We are a consumer brand for indoor drone racing and have our products made under contract. Our pilots fly heats of about two minutes in halls and living rooms, through small gates and often into walls. They need a ready-built tiny whoop: a palm-sized, one-cell racing quadcopter with guarded propellers and live video to goggles. They change cells between heats and replace broken parts themselves, so it must take the spares that the class already uses.

The maker is a contract manufacturer of small electronic goods. It has moulding, printing, machining, sheet-metal work and board assembly, and suppliers of motors, optics, cable, rubber parts, fasteners and springs.

| Need | Target or limit |
|---|---|
| Volume | 6,000 a year |
| Class | 65 mm between diagonal motor axes |
| Overall size, without the loose battery lead | at most 95 x 95 x 40 mm |
| Mass without cell | at most 19 g |
| Static thrust at 3.8 V | 1.4 N, all rotors together |
| Cell, the pilot's own | 300 mAh, 8.9 g, section 11.2 x 6.5 mm, at least 50 mm long, two-pole whoop plug |
| Heat | 2 minutes on one cell |
| Cell change | no tools, push at most 20 N; the cell stays put at 40 g along its length |
| Spare flight boards | four fixings on a 25.5 mm square, turned 45° to the motor square |
| Spare motors | three M1.4 screws on a 6.6 mm circle, 1.0 mm shaft |
| Propeller tips | guarded all round from the side |
| Camera | looks up at least 35°; the pilot can change the angle with a screwdriver |
| Radio | 2.4 GHz control, 5.8 GHz analogue video |
| Crash | flies on after 2 m drops onto a hard floor |
| Factory cost | at most 60 US dollars |

---

**What the limits mean in numbers**

1. At the mass limit the craft flies at 19 + 8.9 = 27.9 g, or 0.27 N. Thrust of 1.4 N is then five times the weight. Each rotor gives 0.35 N at full throttle and about 0.07 N in hover.
2. The cell must resist 0.0089 kg x 40 x 9.81 = 3.5 N along its slot. A 2 m drop brings 0.0279 x 9.81 x 2 = 0.55 J. Crashes, not thrust, decide the structure.
3. A two-minute heat on 0.3 Ah allows a mean current of 9 A.

**How large a rotor fits between the board's fixings**

4. The 65 mm diagonal puts the motors 46 mm apart. The board's fixings lie 18 mm from the middle, on the axes between the motors, and so 23.5 mm from each motor's axis.
5. A 40 mm propeller with a guard needs a radius of about 23 mm, which runs into the fixings. A 25 mm propeller fits easily, but air power rises as the disc shrinks. For 0.35 N the ideal power is 6.0 W at 25 mm and 4.9 W at 31 mm. At an assumed efficiency of 45 %, that makes about 13 W and 11 W at the shaft.
6. I take a 31 mm, three-blade catalogue propeller on a 0702 brushless motor of 30,000 rpm/V. At 6 A and 0.32 mN m per ampere the motor gives 1.9 mN m. At 60,000 rpm, about half its no-load speed at 3.8 V, this is 12 W, close to the most it can give: enough for 31 mm, too little for 25 mm. The 31 mm propeller needs about 1.7 mN m. Hover needs about 0.35 mN m, against 1.1 mN m held continuously.
7. There is no gearing. The propeller presses onto the 1.0 mm shaft, and three flats in its bore crush by 0.02 mm each. Two brass bushes carry the shaft. Diagonal pairs turn the same way, so yaw comes from the difference between the pairs.

**One body for guards, motors, board and cell**

8. A carbon cross with bolted guards is the stiff alternative. Two 65 mm arms, 4 wide and 1.5 thick, weigh about 1.2 g, and four plastic rings another 1.3 g. That is roughly the weight of a complete one-piece frame, before any cradle, posts or fixings. The cross loses on mass and on cost.
9. The frame is therefore one polypropylene moulding. Polypropylene bends in a crash and springs back, and it is light.
10. Each ring has a bore of 32.9 mm at its foot, and its wider top leaves at least 1 mm round the blade tips. The ring spans heights of 10.1 to 13.7 mm, and the tips pass at about 12.5 to 13.5 mm. The top flares outward.
11. Three curved struts tie each motor seat to its ring. They are 1.15 mm wide and thin out from the 1.8 mm seat toward the ring. Under thrust, 0.12 N on an 11 mm lever bends the weakest section, about 1.3 x 0.9 mm just below the ring, with about 8 MPa. Polypropylene yields near 30 MPa.
12. The motor screws come from below into a recess 0.9 mm deep, so their 0.5 mm heads stay clear of the floor. They clamp a 0.9 mm web and reach 1.1 mm into the motor. At 0.012 N m a screw pulls about 43 N, which presses 14 MPa into the plastic under its head. The web will creep, so the screws carry a locking patch.

**Holding a cell that changes every few minutes**

13. A strap or rubber band holds well but is slow and gets lost. I let the frame grip the cell instead. The cell slides in lengthwise between two rails, over a slatted floor.
14. Skids under the front and rear pads leave 5.8 mm for the 6.5 mm pack. The four rail uprights swell inward and squeeze it by about 0.2 mm a side. Ramps of 30° lead it in. I estimate 14 to 17 N to push it in and 4.5 to 7 N to slide it; both are to be tested.

**All electronics on one board**

15. Separate flight, drive and radio boards would be easier to repair. A second board of the same 700 mm² outline, 0.8 mm thick, adds about 1 g before plugs and parts, and takes height and hand wiring. One ten-layer FR4 board, 1.2 mm thick, carries it all, with parts on both faces. The control antenna is on the board; the video antenna is a whip that rises aft.
16. The board floats on four silicone grommets, because rotors at 60,000 rpm shake the gyro at 1,000 Hz. The grommets sit in 3.2 mm holes, over posts 2.5 mm across at the foot.
17. Full throttle draws 4 x 6 = 24 A. The plug is good for 15 A, and for 30 A in bursts, which covers the 9 A mean.

**A camera mount that gives way**

18. A hard shell would need a hinge for the tilt and would pass crashes on to the lens. A TPU canopy bends, so it serves as mount, bumper and tilt adjuster. It holds a 10 mm lens head at 40°. Four spare holes in its tail, 2.9 mm apart, let the pilot pull the camera further back.
19. The collar's bore is 9.6 mm, stretched 4 % over the lens. A 9.0 mm lip snaps in behind the lens head, and two cheeks grip the camera's holder to keep the horizon level.
20. Three feet go under the board screws. The fourth fixing is a fork at the chin. The front post is 1.2 mm taller than the others, so its screw seats before the canopy arrives; the fork then slides under the screw's flange.

**Making it at 6,000 a year**

- Frame: a two-plate mould without slides, gated under the cradle's floor. No face may therefore undercut the mould's pull, and rails and rings lean slightly for draft. The plastic flows about 85 mm through walls of 0.85 mm, some 100 to 1, which polypropylene fills.
- Canopy: moulded in TPU. At an assumed quarter of an hour each, printing would take 1,500 machine hours a year. A two-part steel core, laid in by hand, forms the collar's bore and lip, which two plates can't reach. It saves slides and costs labour on each shot.
- Flight board: etched, routed and reflowed on both faces.
- Bought: motors, propellers, camera, grommets, screws, plugs and antenna.

**Assembly and service**

1. Screw the four motors to the frame from below, leads inward.
2. Solder the battery lead to the board, push in the grommets and snap on the video antenna.
3. Lower the board over the posts and solder the twelve motor wires from below.
4. Drive the front screw home.
5. Push the camera into the canopy from behind. Thread the antenna up through the spine's slot, lower the canopy and slide its fork aft under the front screw.
6. Plug in the camera and drive the other three screws.
7. Check the motors' directions, then press on the propellers.

A propeller pulls off with an estimated 20 N. A motor needs three screws and three solder joints.

**Check against the brief**

| Target | Verdict |
|---|---|
| 6,000 a year | met: about 24 of each moulding a working day, from one mould each |
| 65 mm class | met: 65 mm |
| 95 x 95 x 40 mm | met: 83 x 83 x 34 mm |
| 19 g without cell | met by the mass budget: 16.5 g |
| 1.4 N thrust | to be tested; 4 x 0.35 N expected, with little torque to spare: if the propeller's efficiency is below about 41 %, it or the motor must change |
| 2-minute heat | to be tested |
| Cell and plug | slot and two-pole plug suit them; the grip is to be tested |
| Cell push and 40 g hold | to be tested; estimates lie inside both limits |
| Board and motor spares | met: 25.5 mm square; 6.6 mm circle, 1.0 mm shaft |
| Guarded tips | met from the side |
| Camera 35° | met: 40° in the first hole; the other angles are to be measured |
| Radio links | to be tested |
| 2 m drops | to be tested |
| 60 dollars | not costed: parts, tooling and labour must be added up before release; served by the slide-free moulds, the single board and catalogue motors and propellers |

Weak spots, which stay open until they are changed or the buyer agrees to them; no answer is in yet. A printed sheet of instructions in each box, not in the model yet, is to warn the pilot of the cuts and the fire:

- The blades rise about 1 mm above the rings at mid-radius, so they are open to touch from above. In a living room they can cut fingers, so the sheet is to say: disarm the motors before reaching for the craft. The buyer must tell us whether guarding from the side is enough there; if not, the rings need a cover on top and one below, where the blades are open between the struts.
- Full throttle exceeds the continuous ratings of motors and plug, so it is for bursts. How long a burst may last has to be worked out from the heating of both, and then limited in the drives' software.
- There is no fuse or switch; pulling the plug isolates the craft. A short after a crash can set the cell alight before anyone gets to the plug, so the sheet is also to say: keep water at hand, disarm and unplug a craft that doesn't fly on, and douse a smoking cell, don't touch it. A fuse that carries the 24 A bursts but opens on a short must be chosen and added before release.
- One damaged circuit can mean a new board.

design.py (build123d, millimetres) builds the pieces and their assembly, and ends with product, the parts list, where each made piece names the folder of its shop programs. Its other words: bodies: what moves as one, the first standing still; joins: how the copies of a body hold; joints: a tree, each at 0 in the pose drawn; cables: drawn only; order: each copy with the way it comes from, and how far; show: about six seconds of the product at work; yearly: how many are made in a year; spec: the ratings, loads, sizes and flows of such a product; drives: what moves each axis; tools: tool points with their payload; balances: it walks, flies, swims or balances. Part 1 of 2:

FILE: design.py
"""65 mm one-cell racing quadcopter. +y is the nose, +x its right side, z = 0 the floor."""
import functools
import math

from build123d import *


# Layout
WHEELBASE = 65
ARM = WHEELBASE / 2
POST_R = 18  # whoop board pattern: a 25.5 square turned 45 degrees

# Guard rings
BORE_R, GUARD_WALL, GUARD_DRAFT = 16.45, 0.85, 0.05
GUARD_Z, FLARE_Z, LIP_Z, GUARD_TOP = 10.1, 11.9, 13.3, 13.7
LIP_R, MOUTH_R = 18.55, 17.85

# Motor seats and their struts
SEAT_T, SEAT_FLAT_R, SEAT_LOBE_R, SEAT_WAIST_R, SEAT_BLEND = 1.8, 5, 2.4, 3.2, 2
RECESS_DEPTH, RECESS_RIM = 0.9, 0.85  # the recess leaves a web of 0.9 under the screws' heads
SHAFT_HOLE_D, SEAT_HOLE_D = 2.8, 1.5
SEAT_MARK_D, SEAT_MARK_AT = 0.9, (2.3, 33)  # a moulding mark beside the outer screw: (radius, angle)
MOTOR_PCD = 6.6  # 07-size motor face: 3 x M1.4
STRUT_W, STRUT_BLEND, STRUT_EDGE = 1.15, 1.2, 0.3
STRUT_HEAD_R, STRUT_HEAD_W, STRUT_HEAD_Z = 15.6, 2.6, 10.6

# Bridges, ribs, pads and posts
BRIDGE_Y, BRIDGE_R, BRIDGE_T, BRIDGE_HALF = 29.8, 16, 0.85, 10.5
RIB_T, RIB_TOP, RIB_BLEND = 0.85, 12, 0.8
PAD_R, PAD_TOP, PAD_NOSE = 2.5, 11, 21.7
TIE_FOOT, TIE_HEAD = (20.1, 2.2), (19, 6.6)
POST_D, POST_TOP, POST_DRAFT = 2.5, 15, 0.6
PILOT_D, PILOT_LEAD = 1, 0.1
PAD_BOSS, PAD_EDGE = 0.6, 0.4  # depth of the side pads under their ties

# Cradle for a 300 mAh cell. Each upright grips with 2 N and each skid presses with 1.6 to 3.5 N: the pack slides at 4.5 to 7 N
CELL_W, CELL_H = 11.2, 6.5  # 1S whoop pack
SLOT_W, MOUTH_W = CELL_W + 0.2, CELL_W + 0.8  # between the rails: on the floor, and at their flared ends
GRIP_Y, GRIP_RUN, GRIP_SQUEEZE = 14, 3.5, 0.35  # each upright swells inward, and the pack springs it aside
SKID_FLAT, SKID_SQUEEZE = (19.5, 21), 0.7  # where the front and rear skids bear, and how far the pack lifts them
RAMP, SKID_TOE, SKID_ROUND, FLOOR_LEAD = 30, 1.1, 2, 0.5  # lead-ins of skids and floor
FLOOR_Z, FLOOR_T, RAIL_T, RAIL_DRAFT = 0.3, 1.1, 1.1, 0.15
RAIL_OUTER = [(16.3, GUARD_Z), (15.3, 4.8), (12.8, 1.3), (8.5, FLOOR_Z)]
RAIL_INNER = [(13.8, GUARD_Z), (13.3, 6), (11.6, 2.9), (8.5, 2)]
RAIL_GUSSET = (2, 1.4)
SLAT_W, SLAT_PITCH, SLAT_GAP_LENGTH, SLAT_ROUND = 1.3, 3, 10.6, 0.6
CHEVRON_END, CHEVRON_TIP, CHEVRON_W, CHEVRON_SPAN, CHEVRON_ROUND = 5.1, 7.9, 1.4, 10.2, 0.3
GATE_PIP_D = 1.6

# Flight board: outline of one wing, from the tip to the waist
BOARD_Z, BOARD_T, BOARD_HOLE_D, BOARD_TIP_R = 12.2, 1.2, 3.2, 2.4
BOARD_TOP = BOARD_Z + BOARD_T  # thickness for ten layers
BOARD_SHOULDER, BOARD_FLANK, BOARD_WAIST = (16.4, 3.9), (13.2, 5.3), 8.1
BOARD_TIP_ANGLE = 50
PHASE_PADS = [(14, 3.85), (12.4, 4.5), (10.6, 5.15)]
PLUS_PAD, MINUS_PAD, SUPPLY_HOLE_D = (5.4, -8.8), (3.9, -12.2), 1.8
SERIAL_PADS = [(2.9, 16.3), (3.4, 15.2), (3.9, 14.1), (4.3, 13), (4.7, 11.9)]  # on the right; the first four on the left too
SERVICE_PADS = [(-5.4, -9.7), (-5, -10.9), (-4.6, -12.1), (-4.2, -13.3)]  # for the USB adapter
SIGNAL_HOLE_D, SERVICE_HOLE_D = 0.5, 0.7  # the adapter's 1.27 header has pins of 0.4 square
SOCKET_AT, COAX_AT = (0.6, 12.2), (-4.5, 8.2)

# Grommets and screws
GROMMET_D, GROMMET_BORE, GROMMET_SQUEEZE = 4.4, 2.3, 0.2  # drawn free; the post stretches it, and pad and canopy squeeze each flange by an eighth
SKIN, FOOT_R = 1.2, 2.3  # the canopy's thickness and its feet
FOOT_TOP = POST_TOP + SKIN
POST_TOPS = {0: POST_TOP, 90: FOOT_TOP, 180: POST_TOP, 270: POST_TOP}  # the front screw seats on a taller post, and the canopy's chin slides under its flange
BOARD_SCREW = dict(d=1.2, length=4, head_d=2.4, head_h=0.7, flange_d=3.6)
MOTOR_SCREW = dict(d=1.4, length=2, head_d=2.5, head_h=0.5)  # JCIS 10-70 type 2; driven to 0.012 N m, which presses the web with 14 MPa

# 0702 motor; heights from its mounting face
BASE_T, BASE_LOBE_R, BASE_WAIST_R = 2, 1.25, 2.3
TUBE_D, TUBE_TOP = 2.8, 6.2
BUSH_D, BUSH_H = 2, 1.5
STATOR_D, STATOR_H, STATOR_Z, TEETH = 7, 2, 3.7, 9
YOKE_D, TOOTH_W, SHOE_T, SLOT_GAP = 3.6, 0.6, 0.3, 0.6
COIL_IN, COIL_OUT, COIL_BUILD, COIL_END = 1.95, 3.05, 0.35, 0.7
BELL_D, BELL_Z, SEAM_Z, BELL_TOP, BELL_WALL = 8.6, 2.7, 7, 8.1, 0.25
POLES, AIR_GAP, MAGNET_H, MAGNET_ARC = 12, 0.12, 2.6, 25
CAP_T, BOSS_D, BOSS_TOP = 0.5, 2.4, 9.2
WINDOW_R, WINDOW_D, WINDOW_ARC = 2.9, 1.6, 38
SHAFT_D, SHAFT_OUT, SHAFT_TAIL = 1, 4.2, 0.7
CLIP_D, CLIP_T, CLIP_GROOVE_D, THRUST_T = 2, 0.25, 0.7, 0.15

# Propeller; blade rows are (radius, leading y, trailing y, leading z, trailing z, thickness)
PROP_D, BLADES = 31, 3
HUB_D, HUB_H = 4.6, 5.3
HUB_BORE, HUB_LEAD = SHAFT_D + 0.05, 0.3
HUB_FLATS = SHAFT_D - 0.04  # three flats in the bore crush by 0.02 each on the 1.0 shaft: 20 N to press on, 10 mN m to slip, 13 MPa round the hub
HUB_CORE_D, HUB_RIM, HUB_RIB, HUB_POCKET = 2.1, 0.4, 0.55, 1.4
BLADE_ROWS = [(1.4, 1.3, -0.7, 3.3, 1.2, 0.8), (3.3, 3.1, -0.7, 3.5, 0.85, 0.7), (5.3, 4.4, -0.7, 3.6, 0.75, 0.6), (7.3, 5, -0.75, 3.6, 0.8, 0.55),
              (9.3, 5.05, -0.85, 3.5, 1, 0.5), (11.5, 4.5, -1, 3.2, 1.2, 0.5), (13.6, 3.2, -1.2, 2.8, 1.4, 0.45), (15.7, 1.2, -1.4, 2.3, 1.6, 0.35)]
CAMBER = 0.05
AEROFOIL = [(0.03, 0.45), (0.12, 0.83), (0.3, 1), (0.52, 0.93), (0.76, 0.66), (1, 0.25)]  # (share of the chord, share of the thickness)
PROP_Z = SEAT_T + BOSS_TOP
# name: (direction from the middle, sense seen from above, angle of a blade)
ROTORS = {"front right": (45, -1, 33), "front left": (135, 1, 30), "rear left": (225, -1, 44), "rear right": (315, 1, 22)}

# Camera; depths run back from the lens's face
LENS_AT, CAMERA_TILT = (0, 24.8, 28.6), 40
LENS_D, LENS_LENGTH, LENS_BEVEL = 10, 6.4, 0.6
BARREL_D, BARREL_END = 7, 9  # M7 x 0.35 lens thread
BEZEL_D, BEZEL_STEP, BAFFLE_D = 8.4, 0.3, 6.2
GLASS_D, GLASS_SINK, GLASS_CROWN, PUPIL_D = 4.2, 1.4, 0.7, 1.2
HOLDER_W, HOLDER_BACK = 8.6, 9.8
CAMERA_BOARD_W, CAMERA_BOARD_T = 10, 0.8
CAMERA_PAD_X, CAMERA_PAD_PITCH = 3.9, 1.3

COLLAR_D, COLLAR_FRONT, COLLAR_BACK = 11.6, 3.8, 7.6
COLLAR_BORE = 9.6  # stretched 4 % over the lens
CATCH_BORE, CATCH_LAND = 9, 0.6  # a lip that snaps in between lens head and holder, and takes a hit on the lens
CHEEK_GAP, CHEEK_END, CHEEK_LEAD = HOLDER_W - 0.1, 8.9, 0.4  # cheeks on the holder's upper and lower flat keep the horizon level
VISOR = [(-COLLAR_FRONT, 1.4), (-1.6, 3.9), (1.4, 5.1)]  # (ahead of the lens, above its axis)
SPINE_LINE = [(17.2, 27.4), (15.6, 29), (12.9, 30.5), (9.6, 31.2), (6.2, 30.8), (3.3, 28.8), (0.7, 25.3), (-2.3, 21), (-5.6, 17.9), (-11, FOOT_TOP)]
SPINE_HALF = [(3.9, 19), (3.9, 13.5), (3.4, 9), (2.9, 4), (2.1, -1.5), (1.95, -6)]  # (half width, y)
SPINE_HOLES = [(1.7, 13.3, 2.4, 2.8, 0.9), (0, 8.7, 4.4, 4.9, 2.1), (0, 4.2, 1.8, 2, 0.8), (0, -1, 1.8, 9, 0.8)]  # (x, y, width, length, corner)
TILT_HOLES, TILT_PITCH, FOOT_HOLE_D = 5, 2.9, 1.4
# leg stations on the upper face: (outer edge, inner edge)
LEG = [((5.2, 20.7, 24.2), (2.6, 18.5, 26.3)), ((6.9, 17.9, 26.8), (3.2, 15.9, 28.6)), ((8.1, 15.6, 28.3), (4.3, 13.4, 29.8)), ((9.3, 13.1, 28.8), (5.8, 11.1, 29.4)),
       ((10.6, 10.5, 27.8), (7.1, 8.6, 27.9)), ((11.9, 8.3, 25.1), (8.3, 6.3, 25.1)), ((13, 6.1, 21.2), (9.8, 4.3, 21.2)), ((14.2, 4.3, 18), (12.6, 2.8, 18)),
       ((16, 2.8, 16.5), (14.6, 1.3, 16.5)), ((18.1, 1.2, 16.15), (16.9, -0.5, 16.15))]
LEG_T = 1.1
LEG_HOLES = [(3.05, 1.9, 3.3), (5.25, 2.1, 6.4)]  # (station, width, length)
CHIN_LINE = [(23.4, 23), (23.3, 20.5), (23, 18.3), (22.3, 16.5), (21.1, 15.35), (19.6, POST_TOP)]  # outer face
CHIN_HALF = [(4.4, 23.5), (3.7, 18), (2.4, 14.5)]  # (half width, z)
CHIN_SLOT_W, CHIN_SLOT_TOP, CHIN_SLOT_BACK = 1.4, 18.8, 21
FORK_THROAT, FORK_MOUTH = 1.8, 3.4  # the chin's foot is a fork that snaps onto the front post

# Plugs and leads
SOCKET_SIZE, CAMERA_PLUG_SIZE, PLUG_DEPTH, PIN_PITCH = (4.2, 5, 2.5), (4.6, 4, 1.7), 3.2, 1  # three poles at 1.0 pitch
PLUG_GRIP, COAX_HEADING = 0.03, -65
PLUG_AT, PLUG_TURN, PLUG_RISE = (11.3, -44.8, 35), 15, 8
PLUG_SIZE, PLUG_PITCH, PLUG_PIN_D, PLUG_TAIL = (5.7, 7.8, 3.8), 2.2, 1, 2.5
WIRE_D, SLEEVE_D, SLEEVE_LENGTH = 1.7, 2.15, 6
LEAD_D, PHASE_D, HARNESS_D, COAX_D, WHIP_D = 1.1, 0.3, 0.7, 1.1, 0.7

UP = (Align.CENTER, Align.CENTER, Align.MIN)
DOWN = (Align.CENTER, Align.CENTER, Align.MAX)


def polar(r, angle):
    return r * math.cos(math.radians(angle)), r * math.sin(math.radians(angle))


def level(z):
    return Plane.XY.offset(z)


def corners_between(sketch, near, far):
    return [v for v in sketch.vertices() if near < math.hypot(v.X, v.Y) < far]


def trefoil(lobe_r, waist_r, blend):
    """Three lobes round the motor's screws."""
    with BuildSketch() as shape:
        Circle(waist_r)
        with PolarLocations(MOTOR_PCD / 2, 3):
            Circle(lobe_r)
        fillet(corners_between(shape, waist_r - 0.01, waist_r + 0.01), blend)
    return shape.sketch


# ---------------------------------------------------------------- frame

def guard_mouth():
    """The inner face of a ring, from its foot to its lip."""
    return [Line((BORE_R, GUARD_Z), (BORE_R + GUARD_DRAFT, FLARE_Z)),
            TangentArc((BORE_R + GUARD_DRAFT, FLARE_Z), (MOUTH_R, GUARD_TOP), tangent=(GUARD_DRAFT, FLARE_Z - GUARD_Z))]


@functools.cache
def guard():
    wall_r, lip = BORE_R + GUARD_WALL, GUARD_TOP - LIP_Z
    with BuildPart() as ring:
        with BuildSketch(Plane.XZ):
            with BuildLine():
                guard_mouth()
                Line((MOUTH_R, GUARD_TOP), (LIP_R - lip, GUARD_TOP))
                ThreePointArc((LIP_R - lip, GUARD_TOP), (LIP_R, LIP_Z), (LIP_R - lip, LIP_Z - lip))
                TangentArc((wall_r + GUARD_DRAFT, FLARE_Z), (LIP_R - lip, LIP_Z - lip), tangent=(GUARD_DRAFT, FLARE_Z - GUARD_Z))
                Polyline((wall_r + GUARD_DRAFT, FLARE_Z), (wall_r, GUARD_Z), (BORE_R, GUARD_Z))
            make_face()
        revolve(axis=Axis.Z)
    return ring.part


@functools.cache
def spider():
    """A motor seat with its three struts, cut from a dish; +x points outward."""
    wall_r = BORE_R + GUARD_WALL
    with BuildSketch() as plan:
        add(trefoil(SEAT_LOBE_R, SEAT_WAIST_R, SEAT_BLEND))
        with PolarLocations(0, 3):
            Rectangle(STRUT_HEAD_R, STRUT_W, align=(Align.MIN, Align.CENTER))
        fillet([v for v in corners_between(plan, MOTOR_PCD / 2 + SEAT_LOBE_R - 0.3, STRUT_HEAD_R - 1)], STRUT_BLEND)
        with BuildSketch(mode=Mode.PRIVATE) as head:
            with BuildLine():
                for side in (1, -1):
                    TangentArc((STRUT_HEAD_R, side * STRUT_W / 2), (wall_r + 0.3, side * STRUT_HEAD_W / 2), tangent=(1, 0))
                Line((STRUT_HEAD_R, STRUT_W / 2), (STRUT_HEAD_R, -STRUT_W / 2))
                Line((wall_r + 0.3, STRUT_HEAD_W / 2), (wall_r + 0.3, -STRUT_HEAD_W / 2))
            make_face()
        with PolarLocations(0, 3):
            add(head.sketch)
    with BuildPart() as dish:
        with BuildSketch(Plane.XZ):
            with BuildLine():
                Polyline((SEAT_FLAT_R, SEAT_T), (0, SEAT_T), (0, 0), (SEAT_FLAT_R, 0))
                TangentArc((SEAT_FLAT_R, 0), (wall_r, STRUT_HEAD_Z), tangent=(1, 0))
                TangentArc((SEAT_FLAT_R, SEAT_T), (BORE_R + 0.1, STRUT_HEAD_Z), tangent=(1, 0))
                Line((BORE_R + 0.1, STRUT_HEAD_Z), (wall_r, STRUT_HEAD_Z))
            make_face()
        revolve(axis=Axis.Z)
        dish.part = dish.part.rotate(Axis.Z, 60)
        extrude(plan.sketch.moved(Location((0, 0, -1))), amount=GUARD_TOP, mode=Mode.INTERSECT)
        flanks = [f for f in dish.faces() if abs(f.normal_at().Z) < 1e-6]
        fillet([e for e in dish.edges() if sum(e in f.edges() for f in flanks) == 1 and e.center().Z < STRUT_HEAD_Z - 0.01], STRUT_EDGE)
        extrude(trefoil(SEAT_LOBE_R - RECESS_RIM, SEAT_WAIST_R - RECESS_RIM, SEAT_BLEND), amount=RECESS_DEPTH, mode=Mode.SUBTRACT)
        with Locations((0, 0, SEAT_T)):
            Hole(SHAFT_HOLE_D / 2)
            with PolarLocations(MOTOR_PCD / 2, 3):
                Hole(SEAT_HOLE_D / 2)
        with Locations((*polar(*SEAT_MARK_AT), 0)):
            Cylinder(SEAT_MARK_D / 2, RECESS_DEPTH + 0.1, align=UP, mode=Mode.SUBTRACT)
    return dish.part


def pad_plan():
    """A pad from above, with its nose toward +x."""
    with BuildSketch() as plan:
        with Locations((POST_R, 0)):
            Circle(PAD_R)
        with BuildLine():
            SagittaArc((PAD_NOSE, RIB_T / 2), (TIE_FOOT[0], TIE_FOOT[1] + 1), 0.2)
            Polyline((TIE_FOOT[0], TIE_FOOT[1] + 1), (POST_R + 1, TIE_FOOT[1]), (POST_R + 1, 0))
            Line((PAD_NOSE, 0), (PAD_NOSE, RIB_T / 2))
            mirror(about=Plane.XZ)
        make_face()
    return plan.sketch


@functools.cache
def span():
    """What lies between two rings, along +x: bridge, rib, pad and two ties."""
    with BuildPart() as part:
        with Locations((BRIDGE_Y + BRIDGE_R, 0, GUARD_Z)):
            for r, mode in ((BRIDGE_R + BRIDGE_T / 2, Mode.ADD), (BRIDGE_R - BRIDGE_T / 2, Mode.SUBTRACT)):
                Cone(r, r - GUARD_DRAFT, LIP_Z - GUARD_Z, align=UP, mode=mode)
        with Locations((BRIDGE_Y, 0)):
            Box(BRIDGE_R, 2 * BRIDGE_HALF, GUARD_TOP, align=UP, mode=Mode.INTERSECT)
        with BuildSketch(level(GUARD_Z)) as rib:
            with Locations((PAD_NOSE - 1, 0)):
                Rectangle(BRIDGE_Y - PAD_NOSE + 1, RIB_T, align=(Align.MIN, Align.CENTER))
            with Locations((BRIDGE_Y - BRIDGE_T / 2 + 0.05, 0)):
                Rectangle(BRIDGE_T / 2, RIB_T + 2 * RIB_BLEND + 0.1, align=(Align.MIN, Align.CENTER))
            fillet([v for v in rib.vertices() if v.X > PAD_NOSE and abs(v.Y) < RIB_T], RIB_BLEND)
        extrude(amount=RIB_TOP - GUARD_Z)
        with BuildSketch(level(GUARD_Z)):
            add(pad_plan())
        extrude(amount=PAD_TOP - GUARD_Z)
        reach = math.dist(TIE_FOOT, TIE_HEAD)
        for side in (1, -1):
            foot, head = Vector(TIE_FOOT[0], side * TIE_FOOT[1]), Vector(TIE_HEAD[0], side * TIE_HEAD[1])
            with BuildSketch(Plane(foot, x_dir=head - foot, z_dir=(head - foot).cross(Vector(0, 0, 1)))):
                Polygon((0, GUARD_Z), (reach, GUARD_Z), (reach, LIP_Z), (reach * 0.45, LIP_Z), (0, PAD_TOP), align=None)
            extrude(amount=RIB_T / 2, both=True)
    return part.part


def pad_boss():
    """Under a side pad."""
    with BuildPart() as boss:
        Cone(PAD_R - PAD_BOSS / 8, PAD_R, PAD_BOSS, align=DOWN)
        fillet(boss.edges().sort_by(Axis.Z)[0], PAD_EDGE)
    return boss.part


def skid():
    """Under the front and the rear pad, along +x. It springs the pack against the floor, and its ramps lead the pack in from either end."""
    (near, far), slope = SKID_FLAT, math.tan(math.radians(RAMP))
    sole = FLOOR_Z + FLOOR_T + CELL_H - SKID_SQUEEZE
    run = (GUARD_Z - sole) / slope
    with BuildPart() as part:
        with BuildSketch(level(GUARD_Z)):
            add(pad_plan())
            with Locations((POST_R, 0)):
                Rectangle(far + run - POST_R, RIB_T, align=(Align.MIN, Align.CENTER))
        extrude(amount=GUARD_Z, dir=(0, 0, -1))
        with BuildSketch(Plane.XZ) as side:
            toe = (near - run + SKID_TOE / slope, GUARD_Z - SKID_TOE)
            Polygon((POST_R - PAD_R, GUARD_Z), toe, (near, sole), (far, sole), (far + run, GUARD_Z), align=None)
            fillet([v for v in side.vertices() if POST_R - PAD_R < v.X < far + 1], SKID_ROUND)
        extrude(amount=POST_R, both=True, mode=Mode.INTERSECT)
        with BuildSketch(Plane.YZ) as front:
            Polygon((-PAD_R, GUARD_Z), (PAD_EDGE - PAD_R, sole), (PAD_R - PAD_EDGE, sole), (PAD_R, GUARD_Z), align=None)
            fillet(front.vertices().group_by(Axis.Y)[0], 2 * PAD_EDGE)
        extrude(amount=BRIDGE_Y, mode=Mode.INTERSECT)
    return part.part


def rail_profile(line):
    """A rail's edge from the front ring to the rear one."""
    for side in (1, -1):
        Spline([(side * y, z) for y, z in line], tangents=[(-side * 0.1, -1), (-side, 0)], tangent_scalars=(1, 1))
    Line(line[-1], (-line[-1][0], line[-1][1]))


def between_rails(half):
    """Front view of the room that reaches to a face of the rails, which lean outward for draft."""
    with BuildSketch(Plane.XZ) as room:
        Polygon((-half, 0), (half, 0), (half + RAIL_DRAFT, GUARD_TOP), (-half - RAIL_DRAFT, GUARD_TOP), align=None)
    return room.sketch


def cell_slot():
    """The room between the rails: flared at both ends, narrowest between the uprights, drafted like the rails."""
    half = [(SLOT_W / 2, GRIP_Y - GRIP_RUN), (CELL_W / 2 - GRIP_SQUEEZE, GRIP_Y), (MOUTH_W / 2, RAIL_OUTER[0][0] + RAIL_DRAFT), (MOUTH_W / 2, POST_R)]
    right = [(x, -y) for x, y in half[::-1]] + half
    with BuildPart() as room:
        for z, draft in ((0, 0), (GUARD_TOP, RAIL_DRAFT)):
            with BuildSketch(level(z)) as plan:
                Polygon([(side * (x + draft), side * y) for side in (1, -1) for x, y in right], align=None)
                fillet([v for v in plan.vertices() if abs(abs(v.Y) - GRIP_Y) < 0.01], GRIP_RUN)
        loft()
    return room.part


def cradle_floor():
    """Three slats and two chevrons, whose tips are ramped."""
    half, base = (SLOT_W + RAIL_T) / 2, SLAT_PITCH + SLAT_W / 2
    with BuildPart() as floor:
        with BuildSketch(level(FLOOR_Z)):
            Polygon([(side * x, side * y) for side in (1, -1) for x, y in ((half, CHEVRON_END), (0, CHEVRON_TIP), (-half, CHEVRON_END))], align=None)
            with GridLocations(0, SLAT_PITCH, 1, 2):
                RectangleRounded(SLAT_GAP_LENGTH, SLAT_PITCH - SLAT_W, SLAT_ROUND, mode=Mode.SUBTRACT)
            with BuildSketch(mode=Mode.PRIVATE) as window:
                Polygon((-CHEVRON_SPAN / 2, base), (CHEVRON_SPAN / 2, base), (0, CHEVRON_TIP - CHEVRON_W), align=None)
                fillet(window.vertices(), CHEVRON_ROUND)
            with PolarLocations(0, 2):
                add(window.sketch, mode=Mode.SUBTRACT)
        extrude(amount=FLOOR_T)
        with BuildSketch(Plane.YZ) as side:
            with Locations((0, FLOOR_Z)):
                Rectangle(2 * CHEVRON_TIP, FLOOR_T, align=(Align.CENTER, Align.MIN))
            with BuildSketch(mode=Mode.PRIVATE) as lead:
                top = FLOOR_Z + FLOOR_T
                Polygon((CHEVRON_TIP, top - FLOOR_LEAD), (CHEVRON_TIP, top), (CHEVRON_TIP - FLOOR_LEAD / math.tan(math.radians(RAMP)), top), align=None)
                mirror(about=Plane.YZ)
            add(lead.sketch, mode=Mode.SUBTRACT)
        extrude(amount=SLOT_W, both=True, mode=Mode.INTERSECT)
    return floor.part


@functools.cache
def cradle():
    (outer, _), (inner, _) = RAIL_OUTER[0], RAIL_INNER[0]
    with BuildPart() as part:
        with BuildSketch(Plane.YZ):
            with BuildLine():
                rail_profile(RAIL_OUTER)
                rail_profile(RAIL_INNER)
                for side in (1, -1):
                    Polyline((side * outer, GUARD_Z), (side * (outer + GUARD_DRAFT), LIP_Z), (side * (inner + GUARD_DRAFT), LIP_Z), (side * inner, GUARD_Z))
            make_face()
        extrude(amount=SLOT_W)
        extrude(between_rails(SLOT_W / 2 + RAIL_T), amount=POST_R, both=True, mode=Mode.INTERSECT)
        add(cell_slot(), mode=Mode.SUBTRACT)
        with Locations([(SLOT_W / 2 + RAIL_T / 2, side * (outer - RAIL_GUSSET[1] / 2 - 0.1), GUARD_Z) for side in (1, -1)]):
            Box(*RAIL_GUSSET, LIP_Z - GUARD_Z - 0.4, align=(Align.MIN, Align.CENTER, Align.MIN))
        mirror(about=Plane.YZ)
        add(cradle_floor())
        Cylinder(GATE_PIP_D / 2, FLOOR_Z + FLOOR_T, align=UP)
    return part.part


@functools.cache
def make_frame():
    rotors = lambda: PolarLocations(ARM, 4, start_angle=45)
    with BuildPart() as frame:
        with PolarLocations(0, 4):
            add(span())
        add(cradle())
        with Locations((0, 0, GUARD_Z)), PolarLocations(POST_R, 2):
            add(pad_boss())
        with PolarLocations(0, 2, start_angle=90):
            add(skid())
        with rotors():
            with Locations((0, 0, GUARD_Z)):
                Cone(BORE_R + GUARD_WALL / 2, MOUTH_R - GUARD_WALL / 4, GUARD_TOP - GUARD_Z, align=UP, mode=Mode.SUBTRACT)
        with rotors():
            add(guard())
            add(spider())
        for way, top in POST_TOPS.items():
            with Locations((*polar(POST_R, way), top)):
                Cone(POST_D / 2, POST_D / 2 - (top - PAD_TOP) * math.tan(math.radians(POST_DRAFT)), top - PAD_TOP, align=DOWN)
                Cylinder(PILOT_D / 2, top, align=DOWN, mode=Mode.SUBTRACT)
                Cone(PILOT_D / 2 - PILOT_LEAD / 2, PILOT_D / 2 + PILOT_LEAD, 6 * PILOT_LEAD, align=DOWN, mode=Mode.SUBTRACT)
    return frame.part


# ---------------------------------------------------------------- bought: propellers

def blade_point(row, back, lift=0):
    """A point of a blade section, a share of the chord behind its nose, lifted off the mean line by a share of the thickness."""
    r, lead_y, trail_y, lead_z, trail_z, thick = row
    chord = Vector(0, trail_y - lead_y, trail_z - lead_z)
    rise = 4 * CAMBER * chord.length * back * (1 - back) + lift * thick * chord.length / -chord.Y
    return Vector(r, lead_y, lead_z + rise) + chord * back


def blade_section(row):
    """A cambered aerofoil: round nose, thin tail."""
    back, belly = ([blade_point(row, 0), *(blade_point(row, share, side * depth / 2) for share, depth in AEROFOIL)] for side in (1, -1))
    return Face(Wire([Edge.make_spline(back[::-1] + belly[1:], parameters=list(range(2 * len(AEROFOIL) + 1))), Edge.make_line(belly[-1], back[-1])]))


@functools.cache
def make_propeller_ccw():
    with BuildPart() as blade:
        loft([blade_section(row) for row in BLADE_ROWS])
        Cylinder(PROP_D / 2, HUB_H, align=UP, mode=Mode.INTERSECT)
    with BuildPart() as propeller:
        Cylinder(HUB_D / 2, HUB_H, align=UP)
        with PolarLocations(0, BLADES):
            add(blade.part)
        with BuildSketch(level(HUB_H)):
            Circle(HUB_D / 2 - HUB_RIM)
            Circle(HUB_CORE_D / 2, mode=Mode.SUBTRACT)
            with PolarLocations(HUB_D / 4, BLADES, start_angle=60):
                Rectangle(HUB_D / 2, HUB_RIB, mode=Mode.SUBTRACT)
        extrude(amount=-HUB_POCKET, mode=Mode.SUBTRACT)
        with BuildSketch():
            Circle(HUB_BORE / 2)
            RegularPolygon(HUB_FLATS / 2, BLADES, major_radius=False, mode=Mode.INTERSECT)
        extrude(amount=HUB_H, mode=Mode.SUBTRACT)
        Cone(HUB_BORE / 2 + HUB_LEAD, HUB_FLATS / 2 - 0.05, 2 * HUB_LEAD, align=UP, mode=Mode.SUBTRACT)
    return propeller.part


def make_propeller_cw():
    with BuildPart() as propeller:
        add(mirror(make_propeller_ccw(), about=Plane.XZ, mode=Mode.PRIVATE))
    return propeller.part


# ---------------------------------------------------------------- canopy

def camera_plane(depth=0):
    """Across the optical axis: z looks out of the lens, y is up in the image."""
    ahead = Vector(0, *polar(1, CAMERA_TILT))
    return Plane(Vector(LENS_AT) - ahead * depth, x_dir=(-1, 0, 0), z_dir=ahead)


def strap_face(line):
    return Edge.make_spline([Vector(p) for p in line], tangents=[(Vector(line[1]) - Vector(line[0])).normalized(), Vector(-1, 0)], scale=False)


def strap(line, last, tail):
    """Side view of a strap: a curve, its twin one skin inside, and a flat tail to y = tail."""
    with BuildSketch(Plane.YZ) as side:
        with BuildLine():
            face = strap_face(line)
            add(face)
            turned = lambda t: (face % t).rotate(Axis.Z, last)
            back = Spline([face @ (k / 16) + turned(k / 16) * SKIN for k in range(17)], tangents=[face % 0, face % 1], tangent_scalars=(1, 1))
            Line(face @ 0, back @ 0)
            Polyline(face @ 1, (tail, (face @ 1).Y), (tail, (back @ 1).Y), back @ 1)
        make_face()
    return side.sketch


def on_spine(y):
    """The plane that touches the spine's back at y; its y runs along the spine."""
    line = Edge.make_spline([Vector(0, *p) for p in SPINE_LINE])
    t = min((k / 400 for k in range(401)), key=lambda t: abs((line @ t).Y - y))
    return Plane(line @ t, x_dir=(1, 0, 0), z_dir=(line % t).cross(Vector(1, 0, 0)))


def on_leg(station):
    """The plane that touches the right leg at a station; its x runs across the leg."""
    def edges(s):
        s = min(max(s, 0), len(LEG) - 1)
        k = min(int(s), len(LEG) - 2)
        return [Vector(a) + (Vector(b) - Vector(a)) * (s - k) for a, b in zip(LEG[k], LEG[k + 1])]
    middle = lambda s: (edges(s)[0] + edges(s)[1]) / 2
    along = middle(station + 0.7) - middle(station - 0.7)
    normal = along.cross(edges(station)[0] - edges(station)[1])
    return Plane(middle(station), x_dir=normal.cross(along), z_dir=normal)


def leg_drop(station):
    """From the leg's upper face straight down to its lower one."""
    return Vector(0, 0, -LEG_T / on_leg(station).z_dir.Z)


def pierce(window):
    """The room of a window that is drawn halfway through a strap: square to the strap, and opened along the mould's pull."""
    with BuildPart() as room:
        extrude(window, amount=2 * SKIN, both=True)
        extrude(window, amount=3 * SKIN, dir=(0, 0, 1), both=True)
    return room.part


@functools.cache
def canopy_leg():
    with BuildPart() as leg:
        loft([Face(Wire.make_polygon([outer, inner, leg_drop(k) + inner, leg_drop(k) + outer])) for k, (outer, inner) in enumerate(LEG)])
        for station, width, length in LEG_HOLES:
            with BuildSketch(on_leg(station).offset(-LEG_T / 2), mode=Mode.PRIVATE) as window:
                SlotOverall(length, width, rotation=90)
            add(pierce(window.sketch), mode=Mode.SUBTRACT)
    return leg.part


@functools.cache
def canopy_spine():
    with BuildPart() as spine:
        extrude(strap(SPINE_LINE, 90, -POST_R), amount=COLLAR_D / 2, both=True)
        with BuildSketch():
            with BuildLine():
                Spline(SPINE_HALF, tangents=[(0, -1), (0, -1)], tangent_scalars=(1, 1))
                Polyline(SPINE_HALF[-1], (SPINE_HALF[-1][0], -POST_R - 1), (0, -POST_R - 1))
                Line((0, SPINE_HALF[0][1]), SPINE_HALF[0])
                mirror(about=Plane.YZ)
            make_face()
        extrude(amount=40, dir=(0, 0, 1), mode=Mode.INTERSECT)
        for x, y, width, length, corner in SPINE_HOLES:
            with BuildSketch(on_spine(y).offset(-SKIN / 2), mode=Mode.PRIVATE) as window:
                with Locations([(side * x, 0) for side in ((1, -1) if x else (1,))]):
                    RectangleRounded(width, length, corner)
            add(pierce(window.sketch), mode=Mode.SUBTRACT)
    return spine.part


@functools.cache
def canopy_chin():
    with BuildPart() as chin:
        extrude(strap(CHIN_LINE, -90, POST_R), amount=COLLAR_D / 2, both=True)
        with BuildSketch(Plane.XZ):
            Polygon([(-x, z) for x, z in CHIN_HALF] + CHIN_HALF[::-1], align=None)
        extrude(amount=-30, mode=Mode.INTERSECT)
        with BuildSketch(Plane.XZ.offset(-CHIN_SLOT_BACK)):
            with Locations((0, POST_TOP)):
                SlotOverall(2 * (CHIN_SLOT_TOP - POST_TOP), CHIN_SLOT_W, rotation=90)
        extrude(amount=-5, mode=Mode.SUBTRACT)
        with BuildSketch(level(POST_TOP - 1)):
            with Locations((0, POST_R)):
                Rectangle(COLLAR_D, 2 * FOOT_R)
        extrude(amount=SKIN + 2, mode=Mode.SUBTRACT)
        with BuildSketch(level(POST_TOP)):
            with Locations((0, POST_R)):
                Circle(FOOT_R)
                Rectangle(2 * FOOT_R, FOOT_R + 0.5, align=(Align.CENTER, Align.MIN))
                Circle(POST_D / 2, mode=Mode.SUBTRACT)
                jaw = [(FORK_THROAT / 2, 0), (FORK_THROAT / 2, -POST_D / 2), (FORK_MOUTH / 2, -FOOT_R)]
                Polygon([(-x, y) for x, y in jaw] + jaw[::-1], align=None, mode=Mode.SUBTRACT)
        extrude(amount=SKIN)
    return chin.part


@functools.cache
def make_canopy():
    lens = camera_plane()
    side_view = Plane(lens.origin, x_dir=lens.z_dir, z_dir=(1, 0, 0))
    feet = lambda: Locations([polar(POST_R, way) for way, top in POST_TOPS.items() if top == POST_TOP])
    with BuildPart() as canopy:
        with BuildSketch(camera_plane(COLLAR_BACK)):
            Circle(COLLAR_D / 2)
        extrude(amount=COLLAR_BACK + VISOR[-1][0])
        # the collar is cut back below the visor, out of the lens's view
        with BuildSketch(side_view):
            with BuildLine():
                Spline(VISOR)
                Polyline(VISOR[-1], (COLLAR_D, VISOR[-1][1]), (COLLAR_D, -COLLAR_D), (-COLLAR_FRONT, -COLLAR_D), VISOR[0])
            make_face()
        extrude(amount=COLLAR_D, both=True, mode=Mode.SUBTRACT)
        with BuildSketch(camera_plane(CHEEK_END)):
            Circle(COLLAR_D / 2)
            Rectangle(COLLAR_D, CHEEK_GAP, mode=Mode.SUBTRACT)
        extrude(amount=CHEEK_END - COLLAR_BACK)
        add(canopy_spine())
        add(canopy_chin())
        add(canopy_leg())
        add(mirror(canopy_leg(), about=Plane.YZ, mode=Mode.PRIVATE))
        # the bore, with the catch's square face toward the lens head and its lead-in behind
        with BuildSketch(side_view):
            Polygon((-CHEEK_END, 0), (-CHEEK_END, COLLAR_BORE / 2), (-COLLAR_BACK, COLLAR_BORE / 2), (-LENS_LENGTH - CATCH_LAND, CATCH_BORE / 2),
                    (-LENS_LENGTH, CATCH_BORE / 2), (-LENS_LENGTH, COLLAR_BORE / 2), (COLLAR_D, COLLAR_BORE / 2), (COLLAR_D, 0), align=None)
        revolve(axis=Axis(lens.origin, lens.z_dir), mode=Mode.SUBTRACT)
        with BuildSketch(side_view):
            flank = [(-COLLAR_BACK, CHEEK_GAP / 2), (CHEEK_LEAD - CHEEK_END, CHEEK_GAP / 2), (-CHEEK_END, CHEEK_GAP / 2 + CHEEK_LEAD)]
            Polygon(flank + [(x, -y) for x, y in flank[::-1]], align=None)
        extrude(amount=LENS_D / 2, both=True, mode=Mode.SUBTRACT)
        with BuildSketch(level(POST_TOP)):
            with feet():
                Circle(FOOT_R)
        extrude(amount=SKIN)
        with BuildSketch(level(FOOT_TOP)):
            with feet():
                Circle(BOARD_SCREW["flange_d"] / 2 + 0.15)
        extrude(amount=1, mode=Mode.SUBTRACT)
        # the tail's spare holes pull the camera further back
        with BuildSketch(level(POST_TOP)):
            with feet():
                Circle(FOOT_HOLE_D / 2)
            with Locations([(0, k * TILT_PITCH - POST_R) for k in range(1, TILT_HOLES)]):
                Circle(FOOT_HOLE_D / 2)
        extrude(amount=4, mode=Mode.SUBTRACT)
    return canopy.part


# ---------------------------------------------------------------- flight board

def board_outline():
    tip = Vector(POST_R, 0) + Vector(polar(BOARD_TIP_R, BOARD_TIP_ANGLE))
    swap = lambda p: (Vector(p).Y, Vector(p).X)
    with BuildSketch() as outline:
        with BuildLine() as edge:
            ThreePointArc((tip.X, -tip.Y), (POST_R + BOARD_TIP_R, 0), tip)
            for turn in (Vector, swap):
                Line(turn(tip), turn(BOARD_SHOULDER))
                Line(turn(BOARD_SHOULDER), turn(BOARD_FLANK))
            ThreePointArc(BOARD_FLANK, (BOARD_WAIST, BOARD_WAIST), swap(BOARD_FLANK))
            quarter = edge.line
            for k in (1, 2, 3):
                add(quarter.rotate(Axis.Z, 90 * k))
        make_face()
        fillet(corners_between(outline, math.hypot(*BOARD_SHOULDER) - 0.01, math.hypot(*BOARD_SHOULDER) + 0.01), 8)
    return outline.sketch


def make_flight_board():
    with BuildPart() as board:
        extrude(board_outline(), amount=BOARD_T, dir=(0, 0, 1))
        with PolarLocations(POST_R, 4):
            Hole(BOARD_HOLE_D / 2)
        with Locations(PLUS_PAD, MINUS_PAD):
            Hole(SUPPLY_HOLE_D / 2)
        with Locations(SERIAL_PADS, [(-x, y) for x, y in SERIAL_PADS[:4]]):
            Hole(SIGNAL_HOLE_D / 2)
        with Locations(SERVICE_PADS):
            Hole(SERVICE_HOLE_D / 2)
    return board.part


# ---------------------------------------------------------------- bought: motor

def make_motor_base():
    with BuildPart() as base:
        extrude(trefoil(BASE_LOBE_R, BASE_WAIST_R, 2), amount=BASE_T)
        Cylinder(YOKE_D / 2, STATOR_Z, align=UP)
        Cylinder(TUBE_D / 2, TUBE_TOP, align=UP)
        Hole(BUSH_D / 2)
        with PolarLocations(MOTOR_PCD / 2, 3):
            Hole(MOTOR_SCREW["d"] / 2)
    return base.part


def make_motor_bush():
    with BuildPart() as bush:
        Cylinder(BUSH_D / 2, BUSH_H, align=UP)
        Hole(SHAFT_D / 2 + 0.015)
    return bush.part


def make_motor_stator():
    with BuildPart() as stack:
        with BuildSketch(level(STATOR_Z)):
            Circle(STATOR_D / 2)
            Circle(STATOR_D / 2 - SHOE_T, mode=Mode.SUBTRACT)
            with PolarLocations(STATOR_D / 2, TEETH, start_angle=180 / TEETH):
                Rectangle(4 * SHOE_T, SLOT_GAP, mode=Mode.SUBTRACT)
            with PolarLocations(0, TEETH):
                Rectangle((STATOR_D - SHOE_T) / 2, TOOTH_W, align=(Align.MIN, Align.CENTER))
            Circle(YOKE_D / 2)
            Circle(TUBE_D / 2, mode=Mode.SUBTRACT)
        extrude(amount=STATOR_H)
    return stack.part


def make_motor_winding():
    with BuildPart() as coil:
        with BuildSketch(Plane.YZ.offset(COIL_IN)):
            with Locations((0, STATOR_Z + STATOR_H / 2)):
                RectangleRounded(TOOTH_W + 2 * COIL_BUILD, STATOR_H + 2 * COIL_END, 0.6)
                Rectangle(TOOTH_W, STATOR_H, mode=Mode.SUBTRACT)
        extrude(amount=COIL_OUT - COIL_IN)
    with BuildPart() as winding:
        with PolarLocations(0, TEETH):
            add(coil.part)
        # the wires that cross from coil to coil
        with BuildSketch(level(STATOR_Z + STATOR_H + 0.1)):
            Circle(COIL_IN + 0.25)
            Circle(COIL_IN - 0.25, mode=Mode.SUBTRACT)
        extrude(amount=PHASE_D)
    return winding.part


def make_motor_ring():
    with BuildPart() as ring:
        with BuildSketch(level(BELL_Z)):
            Circle(BELL_D / 2)
            Circle(BELL_D / 2 - BELL_WALL, mode=Mode.SUBTRACT)
        extrude(amount=SEAM_Z - BELL_Z)
        chamfer(ring.edges().filter_by(GeomType.CIRCLE).group_by(SortBy.RADIUS)[-1], 0.08)
    return ring.part


def make_motor_magnet():
    inner, outer = STATOR_D / 2 + AIR_GAP, BELL_D / 2 - BELL_WALL
    with BuildPart() as magnet:
        with BuildSketch(Plane.XZ):
            with Locations(((inner + outer) / 2, STATOR_Z + STATOR_H / 2)):
                Rectangle(outer - inner, MAGNET_H)
        revolve(axis=Axis.Z, revolution_arc=MAGNET_ARC)
    return magnet.part


def make_motor_cap():
    rim, spigot = BELL_D / 2, BELL_D / 2 - BELL_WALL
    with BuildPart() as cap:
        with BuildSketch(Plane.XZ):
            Polygon((SHAFT_D / 2, TUBE_TOP + 0.05), (BUSH_D / 2, TUBE_TOP + 0.05), (BOSS_D / 2, BELL_TOP - CAP_T), (spigot - 0.3, BELL_TOP - CAP_T), (spigot - 0.3, SEAM_Z - 0.5),
                    (spigot, SEAM_Z - 0.5), (spigot, SEAM_Z), (rim - 0.08, SEAM_Z), (rim, SEAM_Z + 0.08), (rim, BELL_TOP - 0.2), (rim - 0.2, BELL_TOP),
                    (BOSS_D / 2, BELL_TOP), (BOSS_D / 2, BOSS_TOP), (SHAFT_D / 2, BOSS_TOP), align=None)
        revolve(axis=Axis.Z)
        with BuildSketch(level(BELL_TOP)):
            for k in range(3):
                with BuildLine(mode=Mode.PRIVATE) as path:
                    CenterArc((0, 0), WINDOW_R, 120 * k - WINDOW_ARC / 2, WINDOW_ARC)
                SlotArc(path.wire(), WINDOW_D)
            with PolarLocations(WINDOW_R, 3, start_angle=60):
                Circle(WINDOW_D / 2)
        extrude(amount=-CAP_T, mode=Mode.SUBTRACT)
    return cap.part


def make_motor_shaft():
    with BuildPart() as shaft:
        with Locations((0, 0, -SHAFT_TAIL)):
            Cylinder(SHAFT_D / 2, SHAFT_TAIL + BOSS_TOP + SHAFT_OUT, align=UP)
        chamfer(shaft.edges().filter_by(GeomType.CIRCLE), 0.12)
        with BuildSketch(level(-THRUST_T)):
            Circle(SHAFT_D)
            Circle(CLIP_GROOVE_D / 2, mode=Mode.SUBTRACT)
        extrude(amount=-CLIP_T, mode=Mode.SUBTRACT)
    return shaft.part


def make_motor_washer():
    with BuildPart() as washer:
        with BuildSketch(level(-THRUST_T)):
            Circle(CLIP_D / 2)
            Circle(SHAFT_D / 2, mode=Mode.SUBTRACT)
        extrude(amount=THRUST_T - 0.03)
    return washer.part


def make_motor_clip():
    with BuildPart() as clip:
        with BuildSketch(level(-THRUST_T)):
            Circle(CLIP_D / 2 - 0.1)
            Circle(CLIP_GROOVE_D / 2, mode=Mode.SUBTRACT)
            Rectangle(CLIP_D, CLIP_GROOVE_D - 0.15, align=(Align.MIN, Align.CENTER), mode=Mode.SUBTRACT)
        extrude(amount=-CLIP_T)
    return clip.part


# ---------------------------------------------------------------- bought: camera

def make_camera_lens():
    with BuildPart() as lens:
        with BuildSketch(Plane.XZ):
            Polygon((BEZEL_D / 2, 0), (BEZEL_D / 2, -BEZEL_STEP), (BAFFLE_D / 2, -BEZEL_STEP), (GLASS_D / 2, -3 * BEZEL_STEP), (GLASS_D / 2, -GLASS_SINK), (PUPIL_D / 2, -GLASS_SINK),
                    (PUPIL_D / 2, -BARREL_END), (BARREL_D / 2, -BARREL_END), (BARREL_D / 2, -LENS_LENGTH), (LENS_D / 2, -LENS_LENGTH), (LENS_D / 2, 0), align=None)
        revolve(axis=Axis.Z)
        chamfer(lens.edges().filter_by(GeomType.CIRCLE).group_by(SortBy.RADIUS)[-1].sort_by(Axis.Z)[-1], LENS_BEVEL)
    return lens.part


def make_camera_glass():
    edge = 0.5 - GLASS_SINK
    with BuildPart() as glass:
        with BuildSketch(Plane.XZ):
            with BuildLine():
                Polyline((0, edge + GLASS_CROWN), (0, -GLASS_SINK), (GLASS_D / 2 - 0.02, -GLASS_SINK), (GLASS_D / 2 - 0.02, edge))
                TangentArc((0, edge + GLASS_CROWN), (GLASS_D / 2 - 0.02, edge), tangent=(1, 0))
            make_face()
        revolve(axis=Axis.Z)
    return glass.part


def make_camera_holder():
    with BuildPart() as holder:
        with BuildSketch(level(-COLLAR_BACK)):
            RectangleRounded(HOLDER_W, HOLDER_W, 0.5)
            Circle(BARREL_D / 2, mode=Mode.SUBTRACT)
        extrude(amount=COLLAR_BACK - HOLDER_BACK)
    return holder.part

def make_camera_board():
    with BuildPart() as board:
        with BuildSketch(level(-HOLDER_BACK)):
            RectangleRounded(CAMERA_BOARD_W, CAMERA_BOARD_W, 0.5)
        extrude(amount=-CAMERA_BOARD_T)
        with Locations((0, 0, -HOLDER_BACK)):
            Box(4.5, 4, 0.6, align=UP)  # image sensor
        with Locations((-1, 0.5, -HOLDER_BACK - CAMERA_BOARD_T)):
            Box(5, 5, 0.8, align=DOWN)  # video encoder
    return board.part


# ---------------------------------------------------------------- bought: plugs, grommets, screws

def make_camera_socket():
    with BuildPart() as socket:
        Box(*SOCKET_SIZE, align=UP)
        with Locations((-SOCKET_SIZE[0] / 2, 0, SOCKET_SIZE[2] / 2)):
            Box(PLUG_DEPTH, CAMERA_PLUG_SIZE[1] - PLUG_GRIP, CAMERA_PLUG_SIZE[2], align=(Align.MIN, Align.CENTER, Align.CENTER), mode=Mode.SUBTRACT)
    return socket.part


def make_camera_plug():
    length, width, height = CAMERA_PLUG_SIZE
    with BuildPart() as plug:
        Box(length, width, height, align=(Align.MAX, Align.CENTER, Align.CENTER))
        with Locations((-length, 0, 0)):
            Box(0.8, SOCKET_SIZE[1], height, align=(Align.MIN, Align.CENTER, Align.CENTER))
        with BuildSketch(Plane.YZ.offset(-length)):
            with GridLocations(PIN_PITCH, 0, 3, 1):
                Circle(HARNESS_D / 2)
        extrude(amount=1, mode=Mode.SUBTRACT)
    return plug.part


def make_antenna_socket():
    # U.FL receptacle
    with BuildPart() as socket:
        Box(2.6, 2.6, 0.35, align=UP)
        Cylinder(1, 1.25, align=UP)
    return socket.part


def make_antenna_plug():
    # U.FL plug; the cable leaves along +x
    with BuildPart() as plug:
        with Locations((0, 0, 0.45)):
            Cylinder(1.2, 1.1, align=UP)
        with Locations((0.2, 0, 1.3)):
            Box(2.5, 2, 1, align=UP)
        with Locations((2.1, 0, 1.2)):
            Box(1.6, 1.4, 1.2, align=UP)
        Cylinder(1, 1.25, align=UP, mode=Mode.SUBTRACT)
    return plug.part


def make_battery_plug():
    # the cell's pins enter from -y
    width, length, height = PLUG_SIZE
    with BuildPart() as plug:
        Box(width, length, height, align=(Align.CENTER, Align.MAX, Align.CENTER))
        chamfer(plug.edges().filter_by(Axis.Y).group_by(Axis.Z)[-1], 0.4)
        with BuildSketch(Plane.XZ.offset(length)):
            Rectangle(width - 1.2, height - 1.2)
        extrude(amount=-length / 2, mode=Mode.SUBTRACT)  # mouth
        with BuildSketch(Plane.XZ):
            with GridLocations(PLUG_PITCH, 0, 2, 1):
                Circle(PLUG_PIN_D / 2)
        extrude(amount=length, mode=Mode.SUBTRACT)
    return plug.part


def make_battery_contact():
    with BuildPart() as contact:
        with BuildSketch(Plane.XZ.offset(-PLUG_TAIL)):
            Circle(PLUG_PIN_D / 2)
        extrude(amount=PLUG_TAIL + PLUG_SIZE[1] - 1)
        fillet(contact.edges().sort_by(Axis.Y)[0], 0.4)
    return contact.part


def make_sleeve():
    with BuildPart() as sleeve:
        with BuildSketch():
            Polygon((PLUG_PIN_D / 2, 0), (WIRE_D / 2, 0), (WIRE_D / 2, PLUG_TAIL - 0.8), (SLEEVE_D / 2, PLUG_TAIL), (SLEEVE_D / 2, SLEEVE_LENGTH),
                    (WIRE_D / 2, SLEEVE_LENGTH), (WIRE_D / 2, PLUG_TAIL), (PLUG_PIN_D / 2, PLUG_TAIL - 0.8), align=None)
        revolve(axis=Axis.Y)
    return sleeve.part


def make_grommet():
    foot, head = PAD_TOP - GROMMET_SQUEEZE, POST_TOP + GROMMET_SQUEEZE
    with BuildPart() as grommet:
        with BuildSketch(Plane.XZ) as section:
            Polygon((GROMMET_BORE / 2, foot), (GROMMET_D / 2, foot), (GROMMET_D / 2, BOARD_Z), (BOARD_HOLE_D / 2, BOARD_Z), (BOARD_HOLE_D / 2, BOARD_TOP),
                    (GROMMET_D / 2, BOARD_TOP), (GROMMET_D / 2, head), (GROMMET_BORE / 2, head), align=None)
            fillet(section.vertices().group_by(Axis.X)[-1], 0.35)
            chamfer(section.vertices().group_by(Axis.X)[0], 0.3)
        revolve(axis=Axis.Z)
    return grommet.part


def cross_head_screw(d, length, head_d, head_h, flange_d=None):
    with BuildPart() as screw:
        Cylinder(head_d / 2, head_h, align=UP)
        fillet(screw.edges().sort_by(Axis.Z)[-1], 0.25)
        if flange_d:
            Cylinder(flange_d / 2, 0.3, align=UP)
        Cylinder(d / 2, length, align=DOWN)
        chamfer(screw.edges().sort_by(Axis.Z)[0], 0.15)
        for plane in (Plane.XZ, Plane.YZ):
            with BuildSketch(plane):
                Polygon((-0.85, head_h), (-0.25, 0), (0.25, 0), (0.85, head_h), align=None)
            extrude(amount=0.18, both=True, mode=Mode.SUBTRACT)
    return screw.part


def make_motor_screw():
    return cross_head_screw(**MOTOR_SCREW)


def make_board_screw():
    return cross_head_screw(**BOARD_SCREW)


# ---------------------------------------------------------------- places

MOTORS = [Location((*polar(ARM, way), SEAT_T), way) for way, _, _ in ROTORS.values()]
BELLS = [Location((*polar(ARM, way), SEAT_T), blade) for way, _, blade in ROTORS.values()]
HUBS = {sense: [Location((*polar(ARM, way), PROP_Z), blade) for way, s, blade in ROTORS.values() if s == sense] for sense in (1, -1)}
POSTS = [Location(polar(POST_R, 90 * k)) for k in range(4)]
CAMERA = camera_plane().location
CAMERA_PLUG = Location((SOCKET_AT[0] - SOCKET_SIZE[0] / 2 + PLUG_DEPTH, SOCKET_AT[1], BOARD_TOP + SOCKET_SIZE[2] / 2))
COAX = Location((*COAX_AT, BOARD_TOP), COAX_HEADING)
PLUG = Location(PLUG_AT, PLUG_TURN) * Rot(-PLUG_RISE, 0, 0)
POLE_PLACES = [PLUG * Pos(side * PLUG_PITCH / 2, 0, 0) for side in (1, -1)]

if __name__ == "__main__":
    base, bush, stator, winding = make_motor_base(), make_motor_bush(), make_motor_stator(), make_motor_winding()
    ring, magnet, cap, shaft, washer, clip = make_motor_ring(), make_motor_magnet(), make_motor_cap(), make_motor_shaft(), make_motor_washer(), make_motor_clip()
    motor_screw, board_screw, grommet = make_motor_screw(), make_board_screw(), make_grommet()
    propeller_ccw, propeller_cw, contact, sleeve = make_propeller_ccw(), make_propeller_cw(), make_battery_contact(), make_sleeve()
    assembly = Compound(children=[
        Location() * make_frame(),  # Frame-1
        Location() * make_canopy(),  # Canopy-1
        Location((0, 0, BOARD_Z)) * make_flight_board(),  # Flight board-1
        *[place * propeller_ccw for place in HUBS[1]],  # Propeller CCW
        *[place * propeller_cw for place in HUBS[-1]],  # Propeller CW
        *[place * base for place in MOTORS],  # Motor base
        *[place * Pos(0, 0, z) * bush for place in MOTORS for z in (0, TUBE_TOP - BUSH_H)],  # Motor bush
        *[place * stator for place in MOTORS],  # Motor stator
        *[place * winding for place in MOTORS],  # Motor winding
        *[place * ring for place in BELLS],  # Motor ring
        *[place * Rot(0, 0, 360 * k / POLES) * magnet for place in BELLS for k in range(POLES)],  # Motor magnet
        *[place * cap for place in BELLS],  # Motor cap
        *[place * shaft for place in BELLS],  # Motor shaft
        *[place * washer for place in BELLS],  # Motor washer
        *[place * clip for place in BELLS],  # Motor clip
        *[place * Pos(*polar(MOTOR_PCD / 2, 120 * k), RECESS_DEPTH - SEAT_T) * Rot(180, 0, 0) * motor_screw for place in MOTORS for k in range(3)],  # Motor screw
        *[place * grommet for place in POSTS],  # Grommet
        *[place * Pos(0, 0, FOOT_TOP) * board_screw for place in POSTS],  # Board screw
        CAMERA * make_camera_lens(),  # Camera lens-1
        CAMERA * make_camera_glass(),  # Camera glass-1
        CAMERA * make_camera_holder(),  # Camera holder-1
        CAMERA * make_camera_board(),  # Camera board-1
        Location((*SOCKET_AT, BOARD_TOP)) * make_camera_socket(),  # Camera socket-1
        CAMERA_PLUG * make_camera_plug(),  # Camera plug-1
        Location((*COAX_AT, BOARD_TOP)) * make_antenna_socket(),  # Antenna socket-1
        COAX * make_antenna_plug(),  # Antenna plug-1
        PLUG * make_battery_plug(),  # Battery plug-1
        *[place * contact for place in POLE_PLACES],  # Battery contact
        POLE_PLACES[0] * sleeve,  # Red sleeve-1
        POLE_PLACES[1] * sleeve,  # Black sleeve-1
    ])


MOTOR = "brushless outrunner motor 0702 30000 KV, 3.8 V 6 A"  # 1.5 g with its leads
PROPELLER, SMOKE = "whoop propeller 31 mm, three blades, for a 1.0 shaft", "#8a8886 plastic"
CAMERA_NAME = "FPV camera 800 TVL, 10 x 10 board, 5 V 0.5 W"
MOTOR_HOLES = [{"male": False, "d": MOTOR_SCREW["d"], "pitch": 0.3, "from": [*polar(MOTOR_PCD / 2, 120 * k), 0], "to": [*polar(MOTOR_PCD / 2, 120 * k), BASE_T]} for k in range(3)]


def bought(name, material, finish, grams, **more):
    return {"bought": name, "material": material, "finish": finish, "grams": grams, **more}


def copies(piece, count, first=1):
    return [f"{piece}-{k}" for k in range(first, first + count)]


def shank(screw, pitch):
    return [{"male": True, "d": screw["d"], "pitch": pitch, "from": [0, 0, 0], "to": [0, 0, -screw["length"]]}]


def lens_thread(male):
    return [{"male": male, "d": BARREL_D, "pitch": 0.35, "from": [0, 0, -LENS_LENGTH if male else -COLLAR_BACK], "to": [0, 0, -BARREL_END if male else -HOLDER_BACK]}]


def stator_side(n):
    return [f"Motor base-{n}", *copies("Motor bush", 2, 2 * n - 1), f"Motor stator-{n}", f"Motor winding-{n}"]


def rotor_side(n):
    return [f"Motor {part}-{n}" for part in ("cap", "ring", "shaft", "washer", "clip")] + copies("Motor magnet", POLES, POLES * (n - 1) + 1)


def at(place, x=0, y=0, z=0):
    return [round(v, 2) for v in (place * Pos(x, y, z)).position]


def way(place, x=0, y=0, z=0):
    return [round(b - a, 2) for a, b in zip(at(place), at(place, x, y, z))]


def cable(d, finish, points, start=None, end=None):
    """A cable on the frame that runs smoothly through its points."""
    ways = [[round(v, 3) for v in (Vector(points[min(k + 1, len(points) - 1)]) - Vector(points[max(k - 1, 0)])).normalized()] for k in range(len(points))]
    ways[0], ways[-1] = start or ways[0], end or ways[-1]
    return {"d": d, "finish": finish, "through": [["frame", list(p), w] for p, w in zip(points, ways)]}


LEAD_WAY = [(21.2, 21.2, 3.6), (19.2, 20.1, 3.4), (16, 18.5, 3.9), (13.3, 15.3, 5.3), (12.5, 11.5, 7.6), (12.6, 8.2, 9.3)]
RED_WAY = [(6.1, -11.4, 17.4), (6.4, -14.8, 22.3), (7.3, -21.5, 26.5), (8.7, -30, 30.9)]
BLACK_WAY = [(4.1, -13.6, 18.5), (4.3, -17.9, 23.9), (5.9, -28.5, 30.3)]
COAX_WAY = [(-1.6, 2, 16.3), (-0.3, -1, 19), (0.2, -3.2, 20.9), (2.5, -10, 24.3)]  # through the spine's slot, which carries it
WHIP_TIP = (5.7, -20.4, 31.1)  # 12.8 of bare core: a quarter wave at 5.8 GHz


def motor_lead(sx, sy):
    side = lambda x, y, z: (sx * x, sy * y, z)
    fan = [cable(PHASE_D, "copper", [side(*LEAD_WAY[-1]), side((x + LEAD_WAY[-1][0]) / 2, y + 1.7, 10.8), side(x, y, BOARD_Z)]) for x, y in PHASE_PADS]
    return [cable(LEAD_D, "black rubber", [side(*p) for p in LEAD_WAY]), *fan]


def battery_wire(pad, points, pole, finish):
    return cable(WIRE_D, finish, [(*pad, BOARD_TOP - 0.4), *points, at(pole, y=SLEEVE_LENGTH), at(pole, y=PLUG_TAIL)], None, way(pole, y=-1))


def camera_wire(k, finish):
    pad = at(CAMERA, CAMERA_PAD_X - 1.5 - CAMERA_PAD_PITCH * k, 4, -HOLDER_BACK - CAMERA_BOARD_T)
    pin = at(CAMERA_PLUG, -CAMERA_PLUG_SIZE[0] + 0.3, PIN_PITCH * (1 - k))
    loop = [(-4.7 + 0.5 * k, 11.4 - 0.8 * k, 23.3), (-6.7 + 0.1 * k, 11.2 - 0.8 * k, 19.6), (-5.6 + 0.1 * k, 12.6 - 0.9 * k, 15.8)]
    return cable(HARNESS_D, finish, [pad, *loop, pin], None, [1, 0, 0])


PROPELLERS = ["Propeller CW-1", "Propeller CCW-1", "Propeller CW-2", "Propeller CCW-2"]
CAMERA_PARTS = ["Camera lens-1", "Camera glass-1", "Camera holder-1", "Camera board-1"]
SPIN, THRUST = 60000 * 6, 0.35  # degrees a second, and newtons a rotor, at full throttle

product = {
    "name": "65 mm racing quadcopter",
    "yearly": 6000,
